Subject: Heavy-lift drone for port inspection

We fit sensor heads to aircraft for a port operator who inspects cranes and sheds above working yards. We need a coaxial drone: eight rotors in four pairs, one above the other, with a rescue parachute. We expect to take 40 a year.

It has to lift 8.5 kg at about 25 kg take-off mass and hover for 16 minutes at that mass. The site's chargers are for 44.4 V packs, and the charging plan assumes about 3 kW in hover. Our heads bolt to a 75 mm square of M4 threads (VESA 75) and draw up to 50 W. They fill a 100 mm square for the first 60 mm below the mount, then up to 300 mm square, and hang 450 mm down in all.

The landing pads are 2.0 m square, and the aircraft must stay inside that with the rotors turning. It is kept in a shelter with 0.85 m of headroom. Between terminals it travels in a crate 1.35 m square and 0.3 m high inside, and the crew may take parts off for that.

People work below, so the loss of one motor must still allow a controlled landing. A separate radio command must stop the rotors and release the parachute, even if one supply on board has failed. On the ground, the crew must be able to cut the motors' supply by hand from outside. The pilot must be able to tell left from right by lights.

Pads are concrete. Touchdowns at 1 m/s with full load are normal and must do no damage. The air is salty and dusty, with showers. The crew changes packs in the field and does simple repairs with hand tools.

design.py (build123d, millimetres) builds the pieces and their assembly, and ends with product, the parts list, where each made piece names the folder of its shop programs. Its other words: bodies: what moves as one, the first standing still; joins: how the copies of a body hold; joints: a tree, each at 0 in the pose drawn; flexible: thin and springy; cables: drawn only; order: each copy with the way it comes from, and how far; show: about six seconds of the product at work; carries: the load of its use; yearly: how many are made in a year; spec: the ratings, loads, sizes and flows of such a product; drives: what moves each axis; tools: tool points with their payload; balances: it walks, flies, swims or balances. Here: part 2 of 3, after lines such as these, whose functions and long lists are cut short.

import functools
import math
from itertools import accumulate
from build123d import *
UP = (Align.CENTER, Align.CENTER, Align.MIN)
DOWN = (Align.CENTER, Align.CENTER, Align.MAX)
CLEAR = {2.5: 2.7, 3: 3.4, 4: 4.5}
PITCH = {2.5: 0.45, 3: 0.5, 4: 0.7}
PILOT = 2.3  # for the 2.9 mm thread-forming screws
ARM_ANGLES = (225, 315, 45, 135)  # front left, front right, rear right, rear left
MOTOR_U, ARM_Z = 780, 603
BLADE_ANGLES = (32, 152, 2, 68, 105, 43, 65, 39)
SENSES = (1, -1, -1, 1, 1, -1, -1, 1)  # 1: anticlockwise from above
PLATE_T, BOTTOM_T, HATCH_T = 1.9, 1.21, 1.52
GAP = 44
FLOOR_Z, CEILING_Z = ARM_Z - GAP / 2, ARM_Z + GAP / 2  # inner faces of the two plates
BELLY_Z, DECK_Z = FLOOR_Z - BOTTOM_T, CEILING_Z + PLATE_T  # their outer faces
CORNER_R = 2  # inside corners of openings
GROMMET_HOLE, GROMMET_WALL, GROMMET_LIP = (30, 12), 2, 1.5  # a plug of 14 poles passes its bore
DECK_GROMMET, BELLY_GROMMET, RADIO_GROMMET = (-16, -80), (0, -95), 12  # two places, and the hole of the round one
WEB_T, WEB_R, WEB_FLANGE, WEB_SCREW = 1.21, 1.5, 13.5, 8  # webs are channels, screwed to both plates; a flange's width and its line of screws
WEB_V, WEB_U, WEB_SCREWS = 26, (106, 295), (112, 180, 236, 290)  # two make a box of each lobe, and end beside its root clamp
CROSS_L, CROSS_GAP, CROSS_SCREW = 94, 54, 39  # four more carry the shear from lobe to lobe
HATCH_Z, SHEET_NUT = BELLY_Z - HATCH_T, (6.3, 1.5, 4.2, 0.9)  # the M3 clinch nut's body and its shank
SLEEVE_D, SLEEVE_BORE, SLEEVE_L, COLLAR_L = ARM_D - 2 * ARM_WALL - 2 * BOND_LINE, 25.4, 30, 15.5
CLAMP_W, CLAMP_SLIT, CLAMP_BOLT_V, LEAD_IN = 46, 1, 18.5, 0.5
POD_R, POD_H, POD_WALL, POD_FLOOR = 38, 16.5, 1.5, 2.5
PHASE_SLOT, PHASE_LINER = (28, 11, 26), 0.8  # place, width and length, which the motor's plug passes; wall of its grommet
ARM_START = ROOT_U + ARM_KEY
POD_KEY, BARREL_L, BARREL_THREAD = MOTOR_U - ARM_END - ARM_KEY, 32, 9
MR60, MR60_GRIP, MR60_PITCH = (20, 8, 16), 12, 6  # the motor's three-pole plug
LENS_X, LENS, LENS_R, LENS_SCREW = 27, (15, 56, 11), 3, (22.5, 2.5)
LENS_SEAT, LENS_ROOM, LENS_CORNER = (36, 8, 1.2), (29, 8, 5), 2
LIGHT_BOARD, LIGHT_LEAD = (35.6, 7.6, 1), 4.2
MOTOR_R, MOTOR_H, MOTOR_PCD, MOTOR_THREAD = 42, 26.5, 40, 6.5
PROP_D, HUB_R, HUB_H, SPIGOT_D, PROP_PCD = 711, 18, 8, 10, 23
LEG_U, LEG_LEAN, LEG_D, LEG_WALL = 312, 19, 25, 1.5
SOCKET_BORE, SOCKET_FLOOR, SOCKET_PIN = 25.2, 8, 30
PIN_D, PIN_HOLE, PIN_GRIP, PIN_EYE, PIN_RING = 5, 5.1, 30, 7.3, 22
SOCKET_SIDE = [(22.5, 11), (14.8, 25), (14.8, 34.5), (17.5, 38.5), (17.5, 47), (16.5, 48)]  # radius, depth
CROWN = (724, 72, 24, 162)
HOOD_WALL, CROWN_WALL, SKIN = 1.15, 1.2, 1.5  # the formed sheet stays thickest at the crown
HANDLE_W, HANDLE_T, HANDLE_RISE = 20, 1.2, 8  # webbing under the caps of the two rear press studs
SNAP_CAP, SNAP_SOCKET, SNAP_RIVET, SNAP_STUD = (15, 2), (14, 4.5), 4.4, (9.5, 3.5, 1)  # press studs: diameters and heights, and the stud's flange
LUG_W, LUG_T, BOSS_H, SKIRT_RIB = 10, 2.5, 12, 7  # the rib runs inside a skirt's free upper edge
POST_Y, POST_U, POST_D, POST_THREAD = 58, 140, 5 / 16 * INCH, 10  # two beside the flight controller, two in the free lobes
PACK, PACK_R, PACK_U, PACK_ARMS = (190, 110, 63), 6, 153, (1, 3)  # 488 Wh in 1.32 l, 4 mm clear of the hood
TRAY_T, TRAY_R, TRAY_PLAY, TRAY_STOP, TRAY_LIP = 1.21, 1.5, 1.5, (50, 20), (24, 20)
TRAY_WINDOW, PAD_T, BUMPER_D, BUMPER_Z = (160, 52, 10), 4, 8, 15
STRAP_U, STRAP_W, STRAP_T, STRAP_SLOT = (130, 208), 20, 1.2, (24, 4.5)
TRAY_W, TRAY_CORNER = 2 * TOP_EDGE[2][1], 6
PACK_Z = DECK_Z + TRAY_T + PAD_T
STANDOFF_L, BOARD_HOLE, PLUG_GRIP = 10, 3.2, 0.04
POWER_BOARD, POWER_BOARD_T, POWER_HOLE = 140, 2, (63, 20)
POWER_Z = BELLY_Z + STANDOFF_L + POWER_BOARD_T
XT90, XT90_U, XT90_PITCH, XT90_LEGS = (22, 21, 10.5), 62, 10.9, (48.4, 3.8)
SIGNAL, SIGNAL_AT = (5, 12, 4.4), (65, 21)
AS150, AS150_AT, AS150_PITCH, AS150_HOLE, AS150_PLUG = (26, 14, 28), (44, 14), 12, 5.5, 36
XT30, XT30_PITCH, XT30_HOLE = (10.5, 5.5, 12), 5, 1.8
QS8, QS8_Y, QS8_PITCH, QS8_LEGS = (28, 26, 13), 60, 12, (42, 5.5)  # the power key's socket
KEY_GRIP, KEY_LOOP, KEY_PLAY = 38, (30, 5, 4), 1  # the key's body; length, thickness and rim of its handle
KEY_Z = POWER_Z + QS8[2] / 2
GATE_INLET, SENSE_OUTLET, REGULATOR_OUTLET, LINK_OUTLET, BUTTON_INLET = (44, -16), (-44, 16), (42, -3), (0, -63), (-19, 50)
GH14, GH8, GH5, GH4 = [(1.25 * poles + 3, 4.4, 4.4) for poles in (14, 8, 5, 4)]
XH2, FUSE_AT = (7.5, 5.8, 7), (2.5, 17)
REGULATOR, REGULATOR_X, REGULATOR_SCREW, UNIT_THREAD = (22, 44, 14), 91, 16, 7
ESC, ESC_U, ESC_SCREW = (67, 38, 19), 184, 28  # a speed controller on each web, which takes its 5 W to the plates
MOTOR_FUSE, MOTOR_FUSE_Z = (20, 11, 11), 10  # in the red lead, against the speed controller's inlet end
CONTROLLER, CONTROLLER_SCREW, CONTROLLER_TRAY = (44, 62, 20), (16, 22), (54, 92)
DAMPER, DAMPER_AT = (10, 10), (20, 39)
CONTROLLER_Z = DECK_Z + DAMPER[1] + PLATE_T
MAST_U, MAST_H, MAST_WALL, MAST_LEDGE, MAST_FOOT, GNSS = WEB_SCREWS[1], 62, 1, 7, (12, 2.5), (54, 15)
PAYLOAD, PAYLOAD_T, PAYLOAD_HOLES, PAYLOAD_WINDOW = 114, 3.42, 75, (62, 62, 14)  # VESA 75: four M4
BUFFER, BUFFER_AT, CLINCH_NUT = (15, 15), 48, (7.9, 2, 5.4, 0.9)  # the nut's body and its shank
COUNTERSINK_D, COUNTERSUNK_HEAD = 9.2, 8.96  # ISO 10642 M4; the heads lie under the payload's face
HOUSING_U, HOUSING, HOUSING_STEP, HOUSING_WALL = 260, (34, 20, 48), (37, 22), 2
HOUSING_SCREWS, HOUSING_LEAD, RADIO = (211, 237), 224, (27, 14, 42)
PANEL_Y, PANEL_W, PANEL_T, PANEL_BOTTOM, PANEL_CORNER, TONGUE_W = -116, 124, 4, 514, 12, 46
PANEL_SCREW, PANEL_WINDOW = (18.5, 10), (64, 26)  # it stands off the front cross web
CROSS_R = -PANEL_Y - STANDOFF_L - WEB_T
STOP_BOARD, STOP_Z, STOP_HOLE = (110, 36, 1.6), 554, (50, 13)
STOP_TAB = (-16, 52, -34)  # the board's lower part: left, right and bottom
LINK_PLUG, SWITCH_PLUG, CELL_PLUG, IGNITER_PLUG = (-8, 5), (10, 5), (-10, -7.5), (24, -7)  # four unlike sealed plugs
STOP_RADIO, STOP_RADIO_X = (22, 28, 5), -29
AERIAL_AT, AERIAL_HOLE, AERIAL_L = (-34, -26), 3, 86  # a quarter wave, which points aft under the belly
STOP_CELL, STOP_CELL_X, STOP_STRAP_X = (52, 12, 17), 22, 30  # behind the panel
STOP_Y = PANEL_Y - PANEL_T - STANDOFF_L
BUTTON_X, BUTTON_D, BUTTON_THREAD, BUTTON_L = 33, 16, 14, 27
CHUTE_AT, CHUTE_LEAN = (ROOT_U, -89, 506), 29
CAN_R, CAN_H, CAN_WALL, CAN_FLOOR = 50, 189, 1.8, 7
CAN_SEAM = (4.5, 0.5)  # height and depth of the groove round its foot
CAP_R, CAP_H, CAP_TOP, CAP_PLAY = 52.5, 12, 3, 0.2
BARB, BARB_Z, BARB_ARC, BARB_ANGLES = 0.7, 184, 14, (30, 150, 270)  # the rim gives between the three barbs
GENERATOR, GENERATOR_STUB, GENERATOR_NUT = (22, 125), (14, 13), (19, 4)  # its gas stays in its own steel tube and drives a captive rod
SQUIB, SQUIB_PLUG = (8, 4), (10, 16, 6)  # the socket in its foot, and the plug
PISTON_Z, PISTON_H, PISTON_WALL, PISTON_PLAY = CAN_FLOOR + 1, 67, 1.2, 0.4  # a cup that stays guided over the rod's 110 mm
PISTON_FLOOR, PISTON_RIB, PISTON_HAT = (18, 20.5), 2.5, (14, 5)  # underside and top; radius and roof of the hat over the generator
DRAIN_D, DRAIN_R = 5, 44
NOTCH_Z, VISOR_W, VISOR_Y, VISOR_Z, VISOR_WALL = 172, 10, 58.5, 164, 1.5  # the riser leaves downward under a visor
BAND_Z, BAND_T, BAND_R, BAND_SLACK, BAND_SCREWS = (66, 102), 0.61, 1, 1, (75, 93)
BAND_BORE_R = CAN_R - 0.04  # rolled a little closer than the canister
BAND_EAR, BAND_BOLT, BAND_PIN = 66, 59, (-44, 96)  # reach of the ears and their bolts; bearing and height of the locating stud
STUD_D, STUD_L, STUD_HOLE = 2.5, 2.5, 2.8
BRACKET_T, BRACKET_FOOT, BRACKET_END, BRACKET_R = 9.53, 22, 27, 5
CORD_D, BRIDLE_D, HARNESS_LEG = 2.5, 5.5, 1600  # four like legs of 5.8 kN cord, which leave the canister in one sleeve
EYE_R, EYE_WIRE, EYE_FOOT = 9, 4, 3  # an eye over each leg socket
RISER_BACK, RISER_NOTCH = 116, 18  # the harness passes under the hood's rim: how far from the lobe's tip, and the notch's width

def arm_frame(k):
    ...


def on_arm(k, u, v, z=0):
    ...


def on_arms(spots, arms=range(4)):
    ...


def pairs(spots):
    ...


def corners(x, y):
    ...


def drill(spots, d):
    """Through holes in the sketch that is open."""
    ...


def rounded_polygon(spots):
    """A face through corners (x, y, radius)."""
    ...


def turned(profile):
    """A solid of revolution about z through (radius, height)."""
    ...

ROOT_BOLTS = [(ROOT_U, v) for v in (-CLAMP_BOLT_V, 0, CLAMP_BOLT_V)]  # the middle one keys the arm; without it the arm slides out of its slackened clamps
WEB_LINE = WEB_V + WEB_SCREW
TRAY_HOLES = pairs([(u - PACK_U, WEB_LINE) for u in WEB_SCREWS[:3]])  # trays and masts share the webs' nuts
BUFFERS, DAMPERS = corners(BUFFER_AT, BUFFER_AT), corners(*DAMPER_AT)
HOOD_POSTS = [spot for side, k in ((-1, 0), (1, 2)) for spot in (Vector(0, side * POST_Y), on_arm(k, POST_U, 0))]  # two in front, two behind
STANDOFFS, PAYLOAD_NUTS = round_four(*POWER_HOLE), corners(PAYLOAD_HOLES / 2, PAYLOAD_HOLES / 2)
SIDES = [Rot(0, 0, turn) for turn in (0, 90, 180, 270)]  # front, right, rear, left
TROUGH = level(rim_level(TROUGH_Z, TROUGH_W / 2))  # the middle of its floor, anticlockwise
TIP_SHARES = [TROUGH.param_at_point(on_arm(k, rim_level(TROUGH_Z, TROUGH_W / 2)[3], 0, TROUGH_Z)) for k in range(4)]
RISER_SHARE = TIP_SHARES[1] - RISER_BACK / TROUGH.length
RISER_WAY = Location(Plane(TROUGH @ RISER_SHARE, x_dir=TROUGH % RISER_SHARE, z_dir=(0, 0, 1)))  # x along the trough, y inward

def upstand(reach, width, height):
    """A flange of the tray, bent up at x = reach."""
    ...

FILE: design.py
def make_battery_tray():
    with BuildPart() as tray:
        with BuildSketch():
            RectangleRounded(PACK[0], TRAY_W, TRAY_CORNER)
        extrude(amount=TRAY_T)
        with PolarLocations(0, 2):
            add(upstand(PACK[0] / 2 + TRAY_PLAY, *TRAY_STOP))
            add(upstand(PACK[1] / 2 + TRAY_PLAY, *TRAY_LIP), rotation=(0, 0, 90))
        with BuildSketch():
            RectangleRounded(*TRAY_WINDOW)
            with Locations(*TRAY_HOLES):
                Circle(CLEAR[3] / 2)
        extrude(amount=TRAY_T, mode=Mode.SUBTRACT)
    return tray.part


def make_battery_pad():
    with BuildPart() as pad:
        with BuildSketch():
            RectangleRounded(PACK[0], TRAY_W, TRAY_CORNER)
            RectangleRounded(*TRAY_WINDOW, mode=Mode.SUBTRACT)
            drill(TRAY_HOLES, 8)
        extrude(amount=PAD_T)
    return pad.part


def make_pack_bumper():
    """Keeps the pack off the tray's flanges."""
    return turned([(0, 0), (BUMPER_D / 2, 0), (0.42 * BUMPER_D, -TRAY_PLAY), (0, -TRAY_PLAY)])


def make_battery():
    with BuildPart() as pack:
        Box(*PACK, align=UP)
        fillet(pack.edges().filter_by(Axis.X), PACK_R)
    return pack.part


def strap_round(side):
    """A loop round the outline whose right half has these corners (y, z, radius)."""
    inner = rounded_polygon(side + [(-y, z, r) for y, z, r in side[::-1]])
    with BuildPart() as strap:
        with BuildSketch(Plane.YZ):
            add(inner)
            offset(amount=STRAP_T)
            add(inner, mode=Mode.SUBTRACT)
        extrude(amount=STRAP_W / 2, both=True)
    return strap.part


def make_battery_strap():
    """Round the pack and the top plate; z = 0 is the plate's underside."""
    foot = PACK_Z - CEILING_Z
    return strap_round([(TRAY_W / 2, 0, 0), (TRAY_W / 2, PLATE_T, 0), (PACK[1] / 2, foot, 0), (PACK[1] / 2, foot + PACK[2], PACK_R)])


def make_panel_strap():
    """Round the termination battery and the panel's lower edge."""
    return strap_round([((STOP_CELL[1] + PANEL_T) / 2, z, 0) for z in (0, STOP_CELL[2])])


# Power board, plugs and avionics

def make_power_board():
    with BuildPart() as board:
        with BuildSketch():
            RegularPolygon(POWER_BOARD / 2, 8, major_radius=False, rotation=22.5)
            drill(STANDOFFS, BOARD_HOLE)
            drill(on_arms(pairs([(XT90_LEGS[0], XT90_PITCH / 2)])), XT90_LEGS[1])
            drill([(side * (AS150_AT[0] + pole * AS150_PITCH / 2), side * AS150_AT[1]) for side in (1, -1) for pole in (1, -1)], AS150_HOLE)
            drill([(pole * QS8_PITCH / 2, QS8_LEGS[0]) for pole in (1, -1)], QS8_LEGS[1])
            drill([(pole * XT30_PITCH / 2, 0) for pole in (1, -1)], XT30_HOLE)
        extrude(amount=POWER_BOARD_T)
    return board.part


def keyed(width, height):
    """A plug's outline, with two corners cut so that it goes in one way only."""
    cut = height / 4
    side = [(-width / 2, height / 2), (width / 2 - cut, height / 2), (width / 2, height / 2 - cut)]
    return Face(Wire.make_polygon([(x, -y) for x, y in side] + side[::-1]))


def socket(width, height, length):
    """The mouth lies on z = 0 and looks up."""
    with BuildPart() as part:
        Box(width, height, length, align=DOWN)
        extrude(keyed(width - height / 4, height * 3 / 4), -length / 2, mode=Mode.SUBTRACT)
    return part.part


def plug(width, height, length, grip):
    with BuildPart() as part:
        extrude(keyed(width, height), grip)
        extrude(keyed(width - height / 4 + PLUG_GRIP, height * 3 / 4 + PLUG_GRIP), -length / 2)
    return part.part


def make_arm_socket():
    return socket(*XT90[1:], XT90[0])


def make_arm_plug():
    return plug(*XT90[1:], XT90[0], XT90[0])


def make_signal_socket():
    return socket(*SIGNAL[1:], SIGNAL[0])


def make_signal_plug():
    return plug(*SIGNAL[1:], SIGNAL[0], SIGNAL[0])


def make_battery_socket():
    return socket(*AS150)


def make_battery_plug():
    return plug(*AS150, AS150_PLUG)


def make_payload_socket():
    return socket(*XT30)


def make_motor_socket():
    return socket(*MR60)


def make_motor_plug():
    return plug(*MR60, MR60_GRIP)


def make_key_socket():
    return socket(*QS8[1:], QS8[0])


def make_power_key():
    """A plug whose two poles are bridged; with it out, the speed controllers have no supply."""
    length, thickness, rim = KEY_LOOP
    with BuildPart() as key:
        add(plug(*QS8[1:], QS8[0], KEY_GRIP))
        with BuildSketch(Plane.XZ):
            with Locations((0, KEY_GRIP + (length - rim) / 2)):
                RectangleRounded(QS8[1], length + rim, rim)
                RectangleRounded(QS8[1] - 2 * rim, length - rim, rim, mode=Mode.SUBTRACT)
        extrude(amount=thickness / 2, both=True)
    return key.part


def make_gate_socket():
    return socket(*GH14)


def make_gate_plug():
    return plug(*GH14, GH14[2])


def make_link_socket():
    return socket(*GH8)


def make_link_plug():
    return plug(*GH8, GH8[2])


def make_button_socket():
    return socket(*GH5)


def make_button_plug():
    return plug(*GH5, GH5[2])


def make_sense_socket():
    return socket(*GH4)


def make_sense_plug():
    return plug(*GH4, GH4[2])


def make_regulator_socket():
    return socket(*XH2)


def make_regulator_plug():
    return plug(*XH2, XH2[2] / 2)


def module(size, radius, holes=()):
    """A boxed unit that stands on z = 0, with M3 holes below."""
    with BuildPart() as unit:
        Box(*size, align=UP)
        fillet(unit.edges().filter_by(Axis.Z), radius)
        chamfer(unit.faces().sort_by(Axis.Z)[-1].edges(), radius / 3)
        for spot in holes:
            with Locations(spot):
                Cylinder(3 / 2, UNIT_THREAD, align=UP, mode=Mode.SUBTRACT)
    return unit.part


def make_regulator():
    return module(REGULATOR, 2, [(0, REGULATOR_SCREW), (0, -REGULATOR_SCREW)])


def make_flight_controller():
    return module(CONTROLLER, 4, corners(*CONTROLLER_SCREW))


def make_radio():
    return module(RADIO, 1.5)


def make_termination_receiver():
    return module(STOP_RADIO, 1)


def make_termination_battery():
    return module(STOP_CELL, 2)


def make_satellite_receiver():
    with BuildPart() as puck:
        Cylinder(GNSS[0] / 2, GNSS[1], align=UP)
        fillet(puck.edges().sort_by(Axis.Z)[-1], 6)
    return puck.part


def make_controller_tray():
    with BuildPart() as tray:
        with BuildSketch():
            RectangleRounded(*CONTROLLER_TRAY, 7)
            RectangleRounded(18, 50, 6, mode=Mode.SUBTRACT)
            drill(DAMPERS + corners(*CONTROLLER_SCREW), CLEAR[3])
        extrude(amount=PLATE_T)
    return tray.part


def make_antenna_mast():
    """A plain drum, with no head that a cord could catch under."""
    cup = GNSS[0] / 2 + 0.3
    with BuildPart() as mast:
        with BuildSketch():
            SlotCenterToCenter(2 * WEB_LINE, MAST_FOOT[0], rotation=90)
            Circle(cup, mode=Mode.SUBTRACT)
            drill(pairs([(0, WEB_LINE)]), CLEAR[3])
        extrude(amount=MAST_FOOT[1])
        add(turned([(cup, 0), (cup + MAST_WALL, 0), (cup + MAST_WALL, MAST_H + 2), (cup + 0.2, MAST_H + 2), (cup, MAST_H), (cup - MAST_LEDGE, MAST_H),
                    (cup - MAST_LEDGE, MAST_H - MAST_WALL), (cup, MAST_H - 3 * MAST_WALL)]))
    return mast.part


def make_radio_housing():
    """Open at the top, where the bottom plate closes it; x runs along the arm."""
    with BuildPart() as housing:
        for wall, mode in ((0, Mode.ADD), (HOUSING_WALL, Mode.SUBTRACT)):
            with BuildSketch():
                RectangleRounded(HOUSING[0] - 2 * wall, HOUSING[1] - 2 * wall, 3 - wall)
            extrude(amount=wall - HOUSING[2], mode=mode)
            with BuildSketch():
                with Locations((-HOUSING_STEP[0] / 2, 0)):
                    RectangleRounded(HOUSING[0] + HOUSING_STEP[0] - 2 * wall, HOUSING[1] - 2 * wall, 3 - wall)
            extrude(amount=wall - HOUSING_STEP[1], mode=mode)
        with Locations(*[(u - HOUSING_U, 0) for u in HOUSING_SCREWS]):
            Cylinder(3.5, HOUSING_STEP[1] - 1, align=DOWN)
            Cylinder(PILOT / 2, BOSS_H + 1, align=DOWN, mode=Mode.SUBTRACT)
    return housing.part


def make_payload_plate():
    with BuildPart() as plate:
        with BuildSketch():
            RectangleRounded(PAYLOAD, PAYLOAD, 12)
            RectangleRounded(*PAYLOAD_WINDOW, mode=Mode.SUBTRACT)
            drill(BUFFERS, CLEAR[4])
            drill(PAYLOAD_NUTS, CLINCH_NUT[2])
        extrude(amount=PAYLOAD_T)
        with Locations(*BUFFERS):
            Cone(COUNTERSINK_D / 2, 0, COUNTERSINK_D / 2, align=UP, mode=Mode.SUBTRACT)
    return plate.part


# Front panel: drawn flat, with y as the height over the termination board's middle

PANEL_SCREWS = [(x, ARM_Z - STOP_Z + z) for x, z in corners(*PANEL_SCREW)]


def make_front_panel():
    foot, shoulder, head = PANEL_BOTTOM - STOP_Z, BELLY_Z - 0.5 - STOP_Z, CEILING_Z - 0.5 - STOP_Z
    side = [(PANEL_W / 2 - PANEL_CORNER, foot, 3), (PANEL_W / 2, foot + PANEL_CORNER, 3), (PANEL_W / 2, shoulder, 2), (TONGUE_W / 2, shoulder, CORNER_R), (TONGUE_W / 2, head, 2)]
    with BuildPart() as panel:
        with BuildSketch():
            add(rounded_polygon(side + [(-x, y, r) for x, y, r in side[::-1]]))
            RectangleRounded(*PANEL_WINDOW, 4, mode=Mode.SUBTRACT)
            with Locations((STOP_STRAP_X, foot + STOP_CELL[2] + STRAP_SLOT[1] / 2)):
                SlotOverall(*STRAP_SLOT, mode=Mode.SUBTRACT)
            drill([AERIAL_AT], AERIAL_HOLE)
            drill(PANEL_SCREWS + corners(*STOP_HOLE), CLEAR[3])
        extrude(amount=PANEL_T)
    return panel.part


def make_termination_board():
    x, y, (left, right, bottom) = STOP_BOARD[0] / 2, STOP_BOARD[1] / 2, STOP_TAB
    with BuildPart() as board:
        with BuildSketch():
            add(rounded_polygon([(x, y, 3), (-x, y, 3), (-x, -y, 3), (left, -y, 1), (left, bottom, 3), (right, bottom, 3), (right, -y, 1), (x, -y, 1)]))
            drill(corners(*STOP_HOLE), BOARD_HOLE)
        extrude(amount=STOP_BOARD[2])
    return board.part


# Parachute: z runs up the canister from its bottom, and +y looks at the body

CHUTE = arm_frame(1) * Pos(CHUTE_AT) * Rot(CHUTE_LEAN, 0, 0)
BAND_PIN_AT = Rot(0, 0, BAND_PIN[0]) * Pos(BAND_BORE_R + BAND_T, 0, BAND_PIN[1]) * Rot(0, 90, 0)


def make_canister():
    """It guides the piston and holds no pressure."""
    bore, rise, (seam, deep) = CAN_R - CAN_WALL, CAP_PLAY + BARB, CAN_SEAM
    with BuildPart() as can:
        add(turned([(0, 0), (CAN_R - 2, 0), (CAN_R, 2), (CAN_R, seam - deep), (CAN_R - deep, seam), (CAN_R, seam + deep),
                    (CAN_R, BAND_Z[1] + 0.2), (CAN_R + BAND_T, BAND_Z[1] + 0.2), (CAN_R + BAND_T, BAND_Z[1] + 2), (CAN_R, BAND_Z[1] + 4),
                    (CAN_R, CAN_H), (bore + LEAD_IN, CAN_H), (bore, CAN_H - 2), (bore, CAN_FLOOR), (0, CAN_FLOOR)]))
        for angle in BARB_ANGLES:
            with BuildSketch(Plane.XZ.rotated((0, 0, angle - BARB_ARC / 2))):
                Polygon((CAN_R, BARB_Z - rise), (CAN_R + rise, BARB_Z), (CAN_R + rise, BARB_Z + 1), (CAN_R, CAN_H), align=None)
            revolve(axis=Axis.Z, revolution_arc=BARB_ARC)
        Cylinder(GENERATOR_STUB[0] / 2 + 0.2, CAN_FLOOR, align=UP, mode=Mode.SUBTRACT)
        with PolarLocations(DRAIN_R, 4):  # they drain the canister, and let air in behind the piston
            Cylinder(DRAIN_D / 2, CAN_FLOOR, align=UP, mode=Mode.SUBTRACT)
        with Locations((0, CAN_R, NOTCH_Z)):
            Box(BRIDLE_D + 1, 4 * CAN_WALL, CAN_H - NOTCH_Z, align=UP, mode=Mode.SUBTRACT)
        with Locations(BAND_PIN_AT):
            Cylinder(STUD_HOLE / 2, 3 * CAN_WALL, align=DOWN, mode=Mode.SUBTRACT)
    return can.part


def make_canister_cap():
    """Snaps over the canister's barbs with some 80 N; the canopy throws it off with 250 N, of the 700 N that the piston gives."""
    rim, top, bore, groove = CAN_H + CAP_TOP - CAP_H, CAN_H + CAP_TOP, CAN_R + CAP_PLAY, CAN_R + 2 * CAP_PLAY + BARB
    with BuildPart() as cap:
        add(turned([(0, top), (CAP_R, top), (CAP_R, rim), (groove, rim), (bore, rim + 2), (bore, BARB_Z - BARB - CAP_PLAY), (groove, BARB_Z), (groove, CAN_H), (0, CAN_H)]))
        fillet(cap.edges().sort_by(Axis.Z)[-1], CAP_TOP)
        back = CAN_R + 2 * CAP_PLAY
        with BuildSketch(Plane.YZ):
            Polygon((back, VISOR_Z), (VISOR_Y, VISOR_Z), (VISOR_Y, rim), (CAP_R - 1, CAN_H - 1), (CAP_R - 1, rim + 1), (back, rim), align=None)
        extrude(amount=VISOR_W / 2, both=True)
        with Locations((0, VISOR_Y - VISOR_WALL, rim)):
            Box(VISOR_W - 2 * VISOR_WALL, VISOR_Y - CAN_R, rim - VISOR_Z, align=(Align.CENTER, Align.MAX, Align.MAX), mode=Mode.SUBTRACT)
        with Locations((0, (back + VISOR_Y) / 2, VISOR_Z + 3)):  # for its lanyard
            Cylinder(1, VISOR_W, rotation=(0, 90, 0), align=UP, mode=Mode.SUBTRACT)
    return cap.part


def make_piston():
    """The rod pushes under its hat, above the load, so that it can't cock; it stays screwed to the rod."""
    rim, (under, floor), hat = CAN_R - CAN_WALL - PISTON_PLAY, PISTON_FLOOR, PISTON_HAT[0]
    top, seat, bore = PISTON_Z + PISTON_H, CAN_FLOOR + GENERATOR[1], GENERATOR[0] / 2 + LEAD_IN
    with BuildPart() as piston:
        add(turned([(CLEAR[4] / 2, seat), (bore, seat), (bore, PISTON_Z + LEAD_IN), (bore + LEAD_IN, PISTON_Z), (hat, PISTON_Z), (hat, under), (rim - PISTON_WALL, under), (rim - PISTON_WALL, PISTON_Z),
                    (rim - 0.3, PISTON_Z), (rim, PISTON_Z + 1), (rim, top - 1), (rim - 0.3, top), (rim - PISTON_WALL, top), (rim - PISTON_WALL, floor), (hat, floor),
                    (hat, seat + PISTON_HAT[1] - 2), (hat - 2, seat + PISTON_HAT[1]), (CLEAR[4] / 2, seat + PISTON_HAT[1])]))
        with Locations((0, 0, PISTON_Z)), PolarLocations(hat - 1, 6):
            Box(rim - hat + 0.4, PISTON_RIB, under - PISTON_Z, align=(Align.MIN, Align.CENTER, Align.MIN))
    return piston.part


def make_gas_generator():
    """Drawn with its rod in; the rod's end is tapped, and the foot holds the igniter's socket."""
    (d, length), (stub, reach) = GENERATOR, GENERATOR_STUB
    return turned([(0, SQUIB[1] - reach), (SQUIB[0] / 2, SQUIB[1] - reach), (SQUIB[0] / 2, -reach), (stub / 2 - LEAD_IN, -reach), (stub / 2, LEAD_IN - reach), (stub / 2, 0), (d / 2, 0),
                   (d / 2, length - 4), (d / 2 - 2, length - 2), (7, length - 2), (7, length), (4 / 2, length), (4 / 2, length - UNIT_THREAD), (0, length - UNIT_THREAD)])


def make_generator_nut():
    return panel_nut(GENERATOR_STUB[0], *GENERATOR_NUT)


def make_igniter_plug():
    with BuildPart() as plug:
        with Locations((0, (SQUIB_PLUG[1] - SQUIB_PLUG[0]) / 2)):
            Box(*SQUIB_PLUG, align=DOWN)
        fillet(plug.edges().filter_by(Axis.Z), 2)
        Cylinder((SQUIB[0] + PLUG_GRIP) / 2, SQUIB[1], align=UP)
    return plug.part


def make_canopy():
    """Folded by hand with its lines round the piston's hat: 350 g in 1.06 l, or 0.33 g/cm3.
    7 m2 of 33 g/m2 cloth with its seams weigh 230 g, tapes 35, lines 45, riser 25 and the harness's slack 15; 20 g of harness lie outside."""
    with BuildPart() as pack:
        Cylinder(CAN_R - CAN_WALL - PISTON_PLAY - PISTON_WALL - 0.1, CAN_H - PISTON_FLOOR[1] - 0.5, align=UP)
        fillet(pack.edges().filter_by(GeomType.CIRCLE), 6)
        Cylinder(PISTON_HAT[0] + 0.2, CAN_FLOOR + GENERATOR[1] + PISTON_HAT[1] + 3 - PISTON_FLOOR[1], align=UP, mode=Mode.SUBTRACT)
    return pack.part


def make_harness_eye():
    """A saddle of round bar; it shares the two screws of a leg socket."""
    with BuildPart() as eye:
        with Locations((0, 0, EYE_FOOT)):
            Torus(EYE_R, EYE_WIRE / 2, rotation=(0, 90, 0))
        split(bisect_by=Plane.XY.offset(EYE_FOOT))
        with BuildSketch():
            with Locations(*pairs([(0, (CLAMP_BOLT_V + EYE_R) / 2)])):
                SlotCenterToCenter(CLAMP_BOLT_V - EYE_R, 9, rotation=90)
            drill(pairs([(0, CLAMP_BOLT_V)]), CLEAR[4])
        extrude(amount=EYE_FOOT)
    return eye.part


def make_chute_band():
    ear = BRACKET_T / 2 + BAND_SLACK
    with BuildPart() as band:
        with BuildSketch(Plane.XY.offset(BAND_Z[0])):
            for grow, radius, mode in ((BAND_T, BAND_R, Mode.ADD), (0, BAND_R + BAND_T, Mode.SUBTRACT)):
                with BuildSketch(mode=mode) as loop:
                    Circle(BAND_BORE_R + grow)
                    Rectangle(2 * (ear + grow), BAND_EAR + BAND_T - grow, align=(Align.CENTER, Align.MIN))
                    fillet([v for v in loop.vertices() if 1 < v.Y < CAN_R + BAND_T], radius)
        extrude(amount=BAND_Z[1] - BAND_Z[0])
        with Locations(*[(0, BAND_BOLT, z) for z in BAND_SCREWS]):
            Cylinder(CLEAR[4] / 2, 2 * BRACKET_T, rotation=(0, 90, 0), mode=Mode.SUBTRACT)
        with Locations(BAND_PIN_AT):
            Cylinder(CLEAR[STUD_D] / 2, 4 * BAND_T, mode=Mode.SUBTRACT)
    return band.part


def on_bracket(y, z):
    """A place beside the canister, as (v, height over the body's underside) in the bracket's outline."""
    spot = Vector(0, y, z).rotate(Axis.X, CHUTE_LEAN)
    return CHUTE_AT[1] + spot.Y, CHUTE_AT[2] + spot.Z - BELLY_Z


def bracket_outline():
    def at_height(y, height):
        return on_bracket(y, (height - on_bracket(y, 0)[1]) / math.cos(math.radians(CHUTE_LEAN)))
    return rounded_polygon([(BRACKET_END, 0, 1), (*at_height(BAND_EAR, 0), BRACKET_R), (*on_bracket(BAND_EAR, BAND_Z[1]), 3), (*on_bracket(CAN_R, BAND_Z[1]), 1),
                            (*at_height(CAN_R, -BRACKET_FOOT), 6), (BRACKET_END, -BRACKET_FOOT, 3)])


def make_chute_bracket():
    """Its foot shares the bolts of the front right root clamp, and takes the launcher's recoil."""
    with BuildPart() as bracket:
        extrude(bracket_outline(), BRACKET_T / 2, both=True)
        with Locations(*[on_bracket(BAND_BOLT, z) for z in BAND_SCREWS]):
            Cylinder(CLEAR[4] / 2, BRACKET_T, mode=Mode.SUBTRACT)
        with Locations(*[(v, 0) for _, v in ROOT_BOLTS]):
            Cylinder(CLEAR[4] / 2, 3 * BRACKET_FOOT, rotation=(90, 0, 0), mode=Mode.SUBTRACT)
    return bracket.part


# Standard parts

def shank(d, length):
    return [(0, -length), (0.38 * d, -length), (d / 2, 0.12 * d - length), (d / 2, 0)]


def keyed_head(profile, key):
    top = max(z for _, z in profile)
    with BuildPart() as screw:
        add(turned(profile))
        with BuildSketch(Plane.XY.offset(top)):
            RegularPolygon(key / 2, 6, major_radius=False)
        extrude(amount=-0.55 * top, mode=Mode.SUBTRACT)
    return screw.part


def make_cap_screw(d, length):
    head, key = {3: (5.5, 2.5), 4: (7, 3)}[d]
    return keyed_head([*shank(d, length), (head / 2, 0), (head / 2, 0.9 * d), (head / 2 - 0.1 * d, d), (0, d)], key)


def make_button_screw(d, length):
    head, key = {2.5: (4.7, 1.5), 3: (5.7, 2), 4: (7.6, 2.5)}[d]
    return keyed_head([*shank(d, length), (head / 2, 0), (head / 2, 0.08 * d), (0.45 * head, 0.22 * d), (0.34 * head, 0.43 * d), (0.21 * head, 0.55 * d), (0, 0.55 * d)], key)


def make_countersunk_screw(length):
    """M4; z = 0 is the top of its head."""
    with BuildPart() as screw:
        add(turned([*shank(4, length)[:-1], (4 / 2, (4 - COUNTERSUNK_HEAD) / 2), (COUNTERSUNK_HEAD / 2, 0), (0, 0)]))
        with BuildSketch():
            RegularPolygon(2.5 / 2, 6, major_radius=False)
        extrude(amount=-1.5, mode=Mode.SUBTRACT)
    return screw.part

def make_tapping_screw(d, length):
    with BuildPart() as screw:
        add(turned([(0, -length), (0.1 * d, -length), (d / 2, 0.8 * d - length), (d / 2, 0), (0.95 * d, 0), (0.95 * d, 0.48 * d), (0.62 * d, 0.83 * d), (0, 0.83 * d)]))
        with Locations((0, 0, 0.83 * d)), PolarLocations(0, 2, angular_range=180):
            Box(d, 0.2 * d, 0.45 * d, align=DOWN, mode=Mode.SUBTRACT)
    return screw.part


def make_lock_nut(d):
    flats, height, total = {3: (5.5, 2.4, 4), 4: (7, 3.2, 5)}[d]
    with BuildPart() as nut:
        with BuildSketch():
            RegularPolygon(flats / 2, 6, major_radius=False)
        extrude(amount=height)
        with Locations((0, 0, height)):
            Cone(0.47 * flats, 0.4 * flats, total - height, align=UP)
        Cylinder(d / 2, total, align=UP, mode=Mode.SUBTRACT)
    return nut.part


def make_cross_bolt():
    """A smooth barrel keys the pod and spares the wires; a screw closes its end."""
    with BuildPart() as barrel:
        add(keyed_head([(0, -BARREL_L), (1.8, -BARREL_L), (2, 0.2 - BARREL_L), (2, 0), (3.8, 0), (3.8, 0.3), (3.4, 0.9), (2.6, 1.7), (1.6, 2.2), (0, 2.2)], 2.5))
        with Locations((0, 0, -BARREL_L)):
            Cylinder(3 / 2, BARREL_THREAD, align=UP, mode=Mode.SUBTRACT)
    return barrel.part


def press_nut(d, body, height, shank_d, shank_l):
    """The body stands on z = 0, and the shank is pressed into the sheet below."""
    return turned([(d / 2, -shank_l), (shank_d / 2, -shank_l), (shank_d / 2, 0), (body / 2, 0), (body / 2, height), (d / 2, height)])


def make_sheet_nut():
    return press_nut(3, *SHEET_NUT)


def make_payload_nut():
    return press_nut(4, *CLINCH_NUT)


def make_locating_stud():
    """Clocks the canister in its band."""
    return turned([*shank(STUD_D, STUD_L), (STUD_D, 0), (0.9 * STUD_D, 0.6), (0.5 * STUD_D, 1.3), (0, 1.5)])


def make_leg_pin():
    """Detent pin: a sprung ball near its tip keeps it in."""
    with BuildPart() as pin:
        add(turned([*shank(PIN_D, PIN_GRIP + 6), (4, 0), (4, 2), (PIN_D / 2, 2), (PIN_D / 2, 10), (0, 10)]))
        with Locations((4, 0, 2), (-4, 0, 2)):
            Box(PIN_D, 2 * PIN_D, 8, align=UP, mode=Mode.SUBTRACT)
        with Locations((0, 0, PIN_EYE)):
            Cylinder(1.2, 2 * PIN_D, rotation=(0, 90, 0), mode=Mode.SUBTRACT)
        with Locations((PIN_D / 2 - 0.55, 0, -PIN_GRIP - 1)):
            Sphere(1)
    return pin.part


def make_pin_ring():
    with BuildPart() as ring:
        with Locations((0, 0.75 - PIN_RING / 2, PIN_EYE)):
            Torus(PIN_RING / 2 - 0.75, 0.75)
    return ring.part


def make_standoff():
    with BuildPart() as standoff:
        with BuildSketch():
            RegularPolygon(5.5 / 2, 6, major_radius=False, rotation=30)
            Circle(3 / 2, mode=Mode.SUBTRACT)
        extrude(amount=STANDOFF_L)
    return standoff.part


def make_snap_cap(extra=0):
    """z = 0 is the face that it bears on. Its tube is riveted over in the socket"""
    with BuildPart() as cap:
        Cylinder(SNAP_CAP[0] / 2, SNAP_CAP[1], align=UP)
        fillet(cap.edges().sort_by(Axis.Z)[-1], 0.85 * SNAP_CAP[1])
        Cylinder(SNAP_RIVET / 2, CROWN_WALL + extra + 0.8, align=DOWN)
    return cap.part


def make_handle_cap():
    return make_snap_cap(HANDLE_T)


def make_snap_socket():
    """z = 0 is the hood's inner face."""
    (d, height), bore, bead = SNAP_SOCKET, SNAP_STUD[0] / 2 + 0.08, SNAP_STUD[0] / 2 - 0.3
    return turned([(SNAP_RIVET / 2, 0), (d / 2, 0), (d / 2, 1 - height), (d / 2 - 1, -height), (bore, -height), (bead, 0.5 - height), (bead, 1.5 - height), (bore, 1.9 - height),
                   (bore, -0.8), (SNAP_RIVET / 2, -0.8)])


def make_snap_stud():
    d, height, flange = SNAP_STUD
    top = flange + height
    return keyed_head([*shank(4, 8), (SNAP_SOCKET[0] / 2, 0), (SNAP_SOCKET[0] / 2, flange), (d / 2 - 0.4, flange), (d / 2 - 0.4, top - 1.9), (d / 2, top - 1.5), (d / 2, top - 0.8), (d / 2 - 0.8, top), (0, top)], 3)


def grommet(length, width, plate):
    """For a slot or a round hole; the plate lies on z = 0."""
    with BuildPart() as ring:
        for z, height, grow, mode in ((0, plate, 0, Mode.ADD), (-GROMMET_LIP, GROMMET_LIP, GROMMET_LIP, Mode.ADD), (plate, GROMMET_LIP, GROMMET_LIP, Mode.ADD),
                                      (-GROMMET_LIP, plate + 2 * GROMMET_LIP, -GROMMET_WALL, Mode.SUBTRACT)):
            with BuildSketch(Plane.XY.offset(z)):
                if length > width:
                    SlotOverall(length + 2 * grow, width + 2 * grow)
                else:
                    Circle(width / 2 + grow)
            extrude(amount=height, mode=mode)
    return ring.part


def make_loom_grommet():
    return grommet(*GROMMET_HOLE, PLATE_T)


def make_belly_grommet():
    return grommet(*GROMMET_HOLE, BOTTOM_T)


def make_radio_grommet():
    return grommet(RADIO_GROMMET, RADIO_GROMMET, BOTTOM_T)


def make_lead_grommet():
    """Slit, and laid round the phase leads once their plug has passed; the pod's floor lies on z = 0."""
    with BuildPart() as grommet:
        for z, height, grow, mode in ((0, POD_FLOOR, 0, Mode.ADD), (-1, 1, PHASE_LINER, Mode.ADD), (POD_FLOOR, 1, PHASE_LINER, Mode.ADD), (-1, POD_FLOOR + 2, -PHASE_LINER, Mode.SUBTRACT)):
            with BuildSketch(Plane.XY.offset(z)):
                SlotOverall(PHASE_SLOT[2] + 2 * grow, PHASE_SLOT[1] + 2 * grow, rotation=90)
            extrude(amount=height, mode=mode)
    return grommet.part


def rubber_mount(d, height, thread, depth):
    """Rubber bonded between two tapped plates."""
    with BuildPart() as mount:
        add(turned([(0, 0), (d / 2, 0), (d / 2, 1.5), (0.44 * d, height / 2), (d / 2, height - 1.5), (d / 2, height), (0, height)]))
        with Locations((0, 0, 0), (0, 0, height - depth)):
            Cylinder(thread / 2, depth, align=UP, mode=Mode.SUBTRACT)
    return mount.part


def make_damper():
    return rubber_mount(*DAMPER, 3, 4)


def make_buffer():
    return rubber_mount(*BUFFER, 4, 6)


def make_arming_button():
    rim, back = BUTTON_D / 2 + 1, 6 - BUTTON_L
    with BuildPart() as body:
        add(turned([(0, back), (7, back), (7, -BUTTON_THREAD), (BUTTON_D / 2, -BUTTON_THREAD), (BUTTON_D / 2, 0), (rim, 0), (rim, 0.7), (rim - 0.8, 1.5), (6.2, 1.5), (6.2, 1), (6, 1), (6, 1.8), (0, 1.8)]))
        with Locations((0, 0, back)), GridLocations(3.5, 5, 3, 2):
            Box(0.5, 2.2, back + BUTTON_L, align=DOWN)
    return body.part


def make_parachute_switch():
    """Drawn with its key out."""
    with BuildPart() as body:
        add(make_arming_button())
        Box(1.5, 6, 4, align=UP, mode=Mode.SUBTRACT)
    return body.part


def panel_nut(d, flats, height):
    with BuildPart() as nut:
        with BuildSketch():
            RegularPolygon(flats / 2, 6, major_radius=False)
            Circle(d / 2, mode=Mode.SUBTRACT)
        extrude(amount=-height)
    return nut.part


def make_button_nut():
    return panel_nut(BUTTON_D, 19, 3)


# Places

FLIP = Rot(180, 0, 0)
ARMS = [arm_frame(k) * Pos(0, 0, ARM_Z) for k in range(4)]
PODS = [arm * Pos(MOTOR_U, 0) for arm in ARMS]
HALVES = [pod * turn for pod in PODS for turn in (Rot(), FLIP)]
HUBS = [Pos(half.position) * Rot(0, 0, angle) for half, angle in zip(HALVES, BLADE_ANGLES)]
BELLS = [hub * (FLIP if i % 2 else Rot()) * Pos(0, 0, POD_H) for i, hub in enumerate(HUBS)]
PROPS = [hub * Pos(0, 0, (-1) ** i * (POD_H + MOTOR_H + HUB_H / 2)) for i, hub in enumerate(HUBS)]
LENSES = [pod * Location(Plane.YZ.offset(LENS_X)) for pod in PODS]
LEGS = [arm_frame(k) * Pos(LEG_U, 0, BELLY_Z) * Rot(0, -LEG_LEAN, 0) for k in range(4)]
PINS = [leg * Pos(0, SOCKET_SIDE[1][0], -SOCKET_PIN) * Rot(-90, 0, 180) for leg in LEGS]
PACKS = [arm_frame(k) * Pos(PACK_U, 0) for k in PACK_ARMS]
OUTLETS = [arm_frame(k) * Location(Plane.YZ.shift_origin((0, 0, POWER_Z + XT90[2] / 2)).offset(XT90_U + XT90[0] / 2)) for k in range(4)]
SIGNALS = [arm_frame(k) * Location(Plane.YZ.shift_origin((0, SIGNAL_AT[1], POWER_Z + SIGNAL[2] / 2)).offset(SIGNAL_AT[0] + SIGNAL[0] / 2)) for k in range(4)]
INLETS = [Rot(0, 0, turn) * Pos(*AS150_AT, POWER_Z + AS150[2]) for turn in (0, 180)]
GATE, SENSE, LINK = Pos(*GATE_INLET, POWER_Z + GH4[2]), Pos(*SENSE_OUTLET, POWER_Z + GH4[2]), Pos(*LINK_OUTLET, POWER_Z + GH4[2])
ARMING, KEY = Pos(*BUTTON_INLET, POWER_Z + GH4[2]) * Rot(0, 0, 90), Pos(0, QS8_Y + QS8[0] / 2, KEY_Z) * Rot(-90, 0, 0)
FEEDS = [Rot(0, 0, turn) * Pos(*REGULATOR_OUTLET, POWER_Z + XH2[2]) for turn in (0, 180)]
WEBS = [arm * Pos(0, side * WEB_V) * Rot(-side * 90, 0, 0) for arm in ARMS for side in (1, -1)]
CROSS_WEBS = [side * Pos(0, -CROSS_R, ARM_Z) * Rot(90, 0, 0) for side in SIDES]
WEB_NUTS = [web * Pos(x, side * (GAP / 2 - WEB_T), WEB_SCREW) * Rot(side * 90, 0, 0)
            for webs, screws in ((WEBS, WEB_SCREWS), (CROSS_WEBS, (-CROSS_SCREW, CROSS_SCREW))) for web in webs for side in (1, -1) for x in screws]
BUTTON_AT, SWITCH_AT = (CROSS_WEBS[2] * Pos(x, 0) for x in (BUTTON_X, -BUTTON_X))
HANDLE = Location(Plane((HOOD_POSTS[2] + HOOD_POSTS[3]) / 2 + (0, 0, CROWN[0] - HOOD_WALL + CROWN_WALL), x_dir=HOOD_POSTS[3] - HOOD_POSTS[2], z_dir=(0, 0, 1)))
ESCS = [web * Pos(ESC_U, 0) * FLIP for web in WEBS]
FUSES = [arm * Pos(ESC_U - (ESC[0] + MOTOR_FUSE[0]) / 2, side * (WEB_V - ESC[2] / 2), MOTOR_FUSE_Z) for arm in ARMS for side in (1, -1)]
PHASES = [half * Location(Plane.YZ.shift_origin((0, 0, POD_H - POD_FLOOR - MR60[1] / 2))) for half in HALVES]
BUMPERS = [pack * Rot(0, 0, 90 * i) * Pos(PACK[i % 2] / 2 + TRAY_PLAY, 0, DECK_Z + BUMPER_Z) * Rot(0, 90, 0) for pack in PACKS for i in range(4)]
SQUIB_AT = CHUTE * Pos(0, 0, CAN_FLOOR - GENERATOR_STUB[1]) * Rot(0, 0, 45)
EYE_AT = on_arm(0, LEG_U, 0, DECK_Z + EYE_FOOT + EYE_R)
PANEL = Pos(0, PANEL_Y, STOP_Z) * Rot(90, 0, 0)
HOUSINGS = [arm_frame(k) * Pos(HOUSING_U, 0, BELLY_Z) for k in (2, 3)]
MASTS = [arm_frame(k) * Pos(MAST_U, 0, DECK_Z) for k in (0, 2)]


def down(spots, z):
    """Places of screws that go in from above."""
    return [Pos(*tuple(spot)[:2], z) for spot in spots]


def up(spots, z):
    return [place * FLIP for place in down(spots, z)]


# Wiring
# 44.4 V (50.4 V full), 70 A in hover and 200 A for seconds, where the flight controller caps it: two 12S 11 Ah packs in parallel, each by 8 AWG leads and an AS150U anti-spark plug, into the power board.
#   Each pack's monitor reports current and temperature by a data lead through the same plug. The suppressor conducts from 57 V and holds 25 A at 70 V.
# 44.4 V, 200 A peak, to the motors: through the anti-spark power key at the rear. With it out no speed controller has a supply, whatever else has failed.
# 44.4 V, 60 A peak an arm: XT90 plug, and 60 mm of 12 AWG, with a 40 A fuse in the red lead, to each 60 A speed controller, which has its own capacitors and takes every lead by a plug.
#   Three 14 AWG phase leads, in thin ETFE and a braided sleeve, run through the arm to each motor's MR60 plug (13 A in hover, 32 A peak). No brakes, no encoders.
# 44.4 V, 10 A, fused: payload socket and fuse, under the power board.
# 12 V, 0.6 A: converter on the power board, to the termination board by the link plug, and to each light board by its own 0.1 A resettable fuse and the arm's signal plug.
# 5.2 V, 3 A, twice: the regulators, to the flight controller, which feeds the satellite receivers, both radios and the gate.
# 7.4 V, 3 A for the firing pulse: the termination battery. It is cut off while the parachute switch is at safe, and on the ground within a minute of the packs' coming out.
#   Either it or the 12 V with their reservoir can run the termination board and fire.
# Stop circuit: the eight motor signals run from the flight controller through a gate on the power board, inside the frame, to the speed controllers.
#   The gate's own supply holds it shut through 1k. Only the arming button, pressed in, opens it, by two poles side by side, each with its own two wires:
#   a button that is out or unplugged stops all motors, whichever supply is lost, and one broken wire stops none.
#   The termination receiver, the flight controller, or the termination board's own accelerometer and barometer end the flight.
#   Its latch then drives the gate's second input high against 1k and frees the upper firing switch; a second output closes the lower one.
#   The link's eight wires run pin to pin: 12 V, ground, shut, ground, awake, order, report, ground.
# Parachute switch, by key, at the rear: at safe it parts the igniter from its supply and shorts it. Armed, under 1 mA flows through switch, plugs and igniter;
#   only then does the termination board report ready, without which the flight controller doesn't arm.
# Harness: four like legs run from the eyes along the belt's trough, outside the packs, and out under the hood's rim into the canister, where their slack is packed.
#   They peel the hood off its press studs with about 100 N, and it falls free (0.4 kg, at some 6 m/s); the cap stays on its lanyard. The aircraft hangs level.

def cable(d, finish, through):
    return {"d": d, "finish": finish, "through": [["frame", [round(c, 2) for c in spot], [round(c, 3) for c in way]] for spot, way in through]}


def lead(d, colour, spots, place=Location(), material="rubber"):
    """A cable along straight runs, with bends of a little over three diameters."""
    spots, radius = [(place * Pos(spot)).position for spot in spots], 3.2 * d
    ways = [(b - a).normalized() for a, b in zip(spots, spots[1:])]
    through = [(spots[0], ways[0])]
    for corner, before, after in zip(spots[1:], ways, ways[1:]):
        back = radius * math.tan(math.radians(before.get_angle(after) / 2))
        through += [(corner - before * back, before), (corner + after * back, after)]
    through.append((spots[-1], ways[-1]))
    return cable(d, f"{colour} {material}", through)


def arm_loom(k):
    inlet, outlet, esc_v = ESC_U - ESC[0] / 2, ESC_U + ESC[0] / 2, WEB_V - ESC[2] / 2
    root, pod_z = ARM_START - COLLAR_L - 6, POD_H - POD_FLOOR - MR60[1] / 2
    plug_z, plug_u = POWER_Z + XT90[2] / 2 - ARM_Z, XT90_U + 1.5 * XT90[0]
    signal_z, signal_u = POWER_Z + SIGNAL[2] / 2 - ARM_Z, SIGNAL_AT[0] + 1.5 * SIGNAL[0]
    loom = []
    for side, half in zip((1, -1), HALVES[2 * k:2 * k + 2]):
        for pole, colour in ((1, "red"), (-1, "black")):
            start, end = (pole * XT90_PITCH / 2, plug_z + 2.2 * side), (side * esc_v, 10 * pole)
            stop = inlet - (MOTOR_FUSE[0] if pole > 0 else 0)  # the red lead ends at its fuse
            loom.append(lead(4, colour, [(plug_u, *start), (plug_u + 8, *start), (stop - 8, *end), (stop, *end)], ARMS[k]))
        v = SIGNAL_AT[1] + 3 * side
        loom.append(lead(1.8, "white", [(signal_u, v, signal_z), (plug_u, v, signal_z), (inlet - 8, side * esc_v, 0), (inlet, side * esc_v, 0)], ARMS[k]))
        for pole, lane in ((-1, (-5.3, 6.5)), (0, (5.3, 6.5)), (1, (8.5, 2.3))):  # the lanes pass the key bolts
            run = [(outlet, esc_v, -10 * pole), (outlet + 6, esc_v, -10 * pole), (root, *lane), (MOTOR_U - POD_R + 6, *lane),
                   (MOTOR_U - MR60[2] - 4, pole * MR60_PITCH, pod_z), (MOTOR_U - MR60[2], pole * MR60_PITCH, pod_z)]
            loom.append(lead(3, "black", run, half * Pos(-MOTOR_U, 0)))
            loom.append(lead(2.5, "black", [(MR60_GRIP, pole * MR60_PITCH, pod_z), (PHASE_SLOT[0], pole * MR60_PITCH, pod_z), (PHASE_SLOT[0], pole * MR60_PITCH, POD_H + 4.5)], half))
    return loom + [lead(1.8, "grey", [(MOTOR_U + LENS_X + LENS_SEAT[2] - LIGHT_BOARD[2], LIGHT_LEAD, 0), (inlet - 8, LIGHT_LEAD, 0), (plug_u, SIGNAL_AT[1], signal_z), (signal_u, SIGNAL_AT[1], signal_z)], ARMS[k])]


def centre_loom():
    port, face, roof = CONTROLLER_Z + 13, CONTROLLER[1] / 2, CONTROLLER_Z + CONTROLLER[2]
    plug_top, gh_top, under_deck = POWER_Z + AS150[2] + AS150_PLUG, POWER_Z + 2 * GH4[2], CEILING_Z - 10
    stop_y, cell_y, over = STOP_Y + 4, PANEL_Y + STOP_CELL[1] / 2, CEILING_Z - 8
    (link_x, link_z), (switch_x, switch_z), (cell_x, cell_z), (igniter_x, igniter_z) = ((x, STOP_Z + z) for x, z in (LINK_PLUG, SWITCH_PLUG, CELL_PLUG, IGNITER_PLUG))
    contacts = CROSS_R + WEB_T - BUTTON_L
    deck_y, belly_y = DECK_GROMMET[1], BELLY_GROMMET[1]
    loom = []
    for turn in (0, 180):
        for pole, d, colour, rise in ((-1, 6.5, "red", 25), (0, 2.5, "white", 14), (1, 6.5, "black", 25)):  # they leave the pack's inner end
            bend = Vector(AS150_AT[0] + pole * AS150_PITCH / 2, AS150_AT[1], plug_top + rise).rotate(Axis.Z, -ARM_ANGLES[1])
            loom.append(lead(d, colour, [(PACK_U - PACK[0] / 2, bend.Y, bend.Z), bend, (bend.X, bend.Y, plug_top)], Rot(0, 0, turn) * arm_frame(1)))
        (x, y), top, puck = REGULATOR_OUTLET, FLOOR_Z + REGULATOR[2], DECK_Z + MAST_H + 6
        loom.append(lead(3, "red", [(x, y, POWER_Z + 1.5 * XH2[2]), (x, y, under_deck), (REGULATOR_X, y, under_deck), (REGULATOR_X, y, top)], Rot(0, 0, turn)))
        loom.append(lead(2.5, "red", [(-REGULATOR_X, -12, top), (-REGULATOR_X, -12, under_deck), (-44, -44, under_deck), (-23, deck_y, under_deck), (-23, deck_y, port), (-18, -face, port)], Rot(0, 0, turn)))
        loom.append(lead(3, "black", [(MAST_U - 23.6, -13, puck), (POST_U, -13, puck), (110, -13, roof + 22), (17, 0, roof + 22), (17, 0, roof)], Rot(0, 0, turn) * arm_frame(2)))
    for k, x in ((2, 16), (3, 10)):
        run = [on_arm(k, *spot) for spot in ((HOUSING_U - RADIO[0] / 2, 6.2, BELLY_Z - 15), (HOUSING_LEAD, 2.7, BELLY_Z - 15), (HOUSING_LEAD, 2.7, FLOOR_Z + 12),
                                             (ESC_U - ESC[0] / 2, 0, FLOOR_Z + 12), (104, 0, over))]
        loom.append(lead(2.5, "black", [*run, (x, -deck_y, over), (x, -deck_y, port), (x, face, port)]))
    aerial_x, aerial_z, aerial_y = AERIAL_AT[0], STOP_Z + AERIAL_AT[1], STOP_Y - STOP_BOARD[2] - STOP_RADIO[2] / 2
    aerial_foot = STOP_Z - STOP_RADIO[1] / 2
    squib = [(SQUIB_AT * Pos(0, y, z)).position for y, z in ((SQUIB_PLUG[1] - SQUIB_PLUG[0] / 2, -SQUIB_PLUG[2] / 2), (CAN_R + 5, -SQUIB_PLUG[2] / 2), (CAN_R + 5, 40))]
    return loom + [
        lead(4.5, "black", [(-9.5, -face, port), (-9.5, deck_y, port), (-9.5, deck_y, over - 3), (GATE_INLET[0], -50, over), (*GATE_INLET, over), (*GATE_INLET, gh_top)]),
        lead(4, "black", [(*LINK_OUTLET, gh_top), (*LINK_OUTLET, over), (link_x, belly_y, over), (link_x, belly_y, link_z), (link_x, stop_y, link_z)]),
        lead(2.5, "grey", [(-BUTTON_X, contacts, ARM_Z), (-BUTTON_X, contacts - 5, ARM_Z), (-BUTTON_X + 6, contacts - 17, over - 3), (*BUTTON_INLET, over - 3), (*BUTTON_INLET, gh_top)]),
        lead(2.5, "white", [(-14.5, -face, port), (-16, deck_y, port), (-16, deck_y, under_deck + 5), (-26, -24, under_deck + 5), (-26, SENSE_OUTLET[1], under_deck + 5), (*SENSE_OUTLET, under_deck + 5), (*SENSE_OUTLET, gh_top)]),
        lead(3.5, "grey", [(BUTTON_X, contacts, ARM_Z), (BUTTON_X, contacts - 7, ARM_Z), (6, 45, over - 4), (6, belly_y, over - 4), (6, belly_y, switch_z), (switch_x, stop_y, switch_z)]),
        *[lead(1.8, colour, [(STOP_CELL_X - STOP_CELL[0] / 2, cell_y, z), (x, cell_y, z), (x, cell_y, cell_z), (x, stop_y, cell_z)])
          for x, z, colour in ((cell_x, PANEL_BOTTOM + 11, "red"), (cell_x - 2, PANEL_BOTTOM + 7, "black"))],
        lead(2.5, "black", [(igniter_x, stop_y, igniter_z), (igniter_x, PANEL_Y + 20, igniter_z), (PANEL_W / 2 + 16, PANEL_Y + 20, igniter_z), *squib[::-1]]),
        lead(1.2, "black", [(aerial_x, aerial_y, aerial_foot), (aerial_x, aerial_y, aerial_z), (aerial_x, aerial_y + AERIAL_L - aerial_foot + aerial_z, aerial_z)]),
    ]


def harness_leg(k, sense, layer):
    """From the notch along the trough to the tip of a lobe, and in to its eye; two legs go each way, one on the other."""
    lift, bend, pitch = Vector(0, 0, 0.3 + CORD_D * (layer + 0.5)), 3.2 * CORD_D, 14
    first = RISER_SHARE + sense * (bend + CORD_D / 2) / TROUGH.length
    run = (sense * (TIP_SHARES[k] - first)) % 1 - bend / TROUGH.length
    steps = math.ceil(run * TROUGH.length / pitch)
    shares = [(first + sense * run * i / steps) % 1 for i in range(steps + 1)]
    inward, tip = -on_arm(k, 1, 0), TROUGH @ TIP_SHARES[k] + lift
    through = [((RISER_WAY * Pos(sense * CORD_D / 2, -y)).position + lift, Vector(way(RISER_WAY, 0, 1, 0))) for y in (RISER_NOTCH, bend)]
    through += [(TROUGH @ t + lift, TROUGH % t * sense) for t in shares]
    return cable(CORD_D, "white fabric", through + [(tip + inward * bend, inward), (on_arm(k, LEG_U, 0, EYE_AT.Z), inward)])


def harness():
    """Braided cords, spliced at their ends; they carry no current."""
    cord_y = CAN_R + BRIDLE_D / 2 + 1
    sleeve = [*[(RISER_WAY * Pos(0, -y, 0.3 + CORD_D)).position for y in (RISER_NOTCH, 2 * RISER_NOTCH)],
              *[(CHUTE * Pos(0, y, z)).position for y, z in ((cord_y, VISOR_Z - 10), (cord_y, NOTCH_Z + 1), (cord_y - 8, NOTCH_Z + 9))]]
    return [harness_leg(*leg) for leg in ((0, -1, 1), (1, 1, 1), (2, 1, 0), (3, -1, 0))] + [
        lead(BRIDLE_D, "black", sleeve, material="fabric"),
        lead(1.5, "black", [(VISOR_W / 2, cord_y, VISOR_Z + 3), (16, cord_y, VISOR_Z + 3), (16, BAND_BOLT, BAND_SCREWS[1]), (BRACKET_T / 2 + 2, BAND_BOLT, BAND_SCREWS[1])], CHUTE, "fabric"),
    ]


# Pieces, joins and the order of assembly

def named(piece, first, last=None):
    return [f"{piece}-{n}" for n in range(first, (last or first) + 1)]


def share(piece, each, k):
    """The copies of a piece that belong to the k-th arm, motor or pack."""
    return named(piece, each * k + 1, each * (k + 1))


def way(place, x, y, z):
    return [round(c, 4) for c in (place * Pos(x, y, z)).position - place.position]


def put(copies, direction=(0, 0, 1), travel=40):
    return {"put": copies, "from": list(direction), "travel": travel}


def unit(name, material, finish, grams, **more):
    return {"bought": name, "material": material, "finish": finish, "grams": grams, **more}


def tapped(d, spots, start, end):
    return [{"male": False, "d": d, "pitch": PITCH[d], "from": [x, y, start], "to": [x, y, end]} for x, y in spots]


BELOW = (0, 0, -1)
ROTORS = [f"{corner} {height} rotor" for corner in ("front left", "front right", "rear right", "rear left") for height in ("upper", "lower")]
PROPELLERS = [f"Propeller {'CCW' if sense > 0 else 'CW'}-{SENSES[:i + 1].count(sense)}" for i, sense in enumerate(SENSES)]
LIGHTS = ["Clear lens-1", "Red lens-1", "Red lens-2", "Clear lens-2"]  # red on the aircraft's own left; the corners are named as seen from ahead
MOTOR = "brushless outrunner motor 8110, 100 KV, 12S, 36 slots and 42 poles, two 6802 bearings, 32 A"
LEG_PIN = "quick-release pin 5 x 30 with a sprung ball and a hanging ring, stainless"
BUTTON = "sealed push button M16 with nut, latching, two changeover poles, 5 A"
SWITCH = "sealed key switch M16 with nut, two changeover poles, 5 A, key free in both positions"
PRESS_STUD = "marine press stud 15 mm, stainless, 45 N to part: cap, socket, and stud with an M4 x 8 screw"
# Every machine screw that has no lock nut is set with medium threadlocker, but for the lens screws.
# Those pass through polycarbonate: they go in dry, with a nylon patch, and are tightened to 0.06 N m over its drag.
SCREWS = {"ISO7380 M2.5x20": ["Lens screw"], "ISO7380 M3x5": ["Damper screw"],
          "ISO7380 M3x6": ["Frame screw", "Hatch screw", "Regulator screw", "Controller screw", "Power board screw", "Tray screw", "Termination screw"],
          "ISO7380 M3x8": ["Autopilot screw", "Mast screw", "Standoff screw", "Cross screw", "Panel screw"],
          "ISO7380 M3x16": ["Propeller screw"], "ISO7380 M4x6": ["Buffer screw"], "ISO7380 M4x8": ["Motor screw"], "ISO7380 M4x10": ["Post screw", "Piston screw"],
          "ISO7380 M4x16": ["Heel screw"], "ISO7380 M4x20": ["Band bolt"], "ISO10642 M4x8": ["Carrier screw"],
          "ISO4762 M3x12": ["Neck screw"], "ISO4762 M3x16": ["Closing screw"], "ISO4762 M4x55": ["Clamp bolt"], "ISO4762 M4x60": ["Socket screw"], "ISO4762 M4x80": ["Bracket bolt"],
          "ISO10511 M4": ["Clamp nut", "Band nut"], "TAPPING 2.9x13": ["Skirt screw", "Belt screw", "Housing screw"],
          "CLINCH M3": ["Hatch nut", "Web nut"], "CLINCH M4": ["Payload nut"]}
BRIGHT = ("Neck screw", "Lens screw", "Panel screw", "Termination screw", "Hatch nut", "Web nut", "Payload nut")
BOARD_PLUGS = {"Arm": 4, "Signal": 4, "Battery": 2, "Regulator": 2, "Gate": 1, "Sense": 1, "Link": 1, "Button": 1}
WEB_COPIES = named("Frame web", 1, 8) + named("Cross web", 1, 4)


def motor_parts(i):
    return [f"Motor {part}-{i + 1}" for part in ("base", "stator", "bell", "magnets")] + share("Motor bearing", 2, i)


def web_nuts(i):
    """The clinch nuts of the i-th web, flange by flange."""
    first, each = (8 * i, 4) if i < 8 else (4 * i + 32, 2)
    return [named("Web nut", first + n * each + 1, first + (n + 1) * each) for n in (0, 1)]


def web_steps(i):
    """A web with its nuts and what it carries, built aside."""
    place = (WEBS + CROSS_WEBS)[i]
    inside, outside = way(place, 0, 0, -1), way(place, 0, 0, 1)
    steps = [{"put": [WEB_COPIES[i]]}, *[put(nuts, way(place, 0, side, 0), 10) for nuts, side in zip(web_nuts(i), (-1, 1))]]
    if i < 8:
        steps += [put(named("Speed controller", i + 1), inside), put(share("Controller screw", 2, i), outside), put(named("Motor fuse", i + 1), way(place, -1, 0, 0))]
    if place is CROSS_WEBS[0]:
        steps += [put(named("Standoff", 9, 12), outside), put(named("Frame screw", 65, 68), inside)]
    if place is CROSS_WEBS[2]:
        steps += [put(["Arming button-1", "Parachute switch-1"], outside), put(["Button nut-1", "Switch nut-1"], inside)]
    return {"group": f"web {i + 1}", "steps": steps}
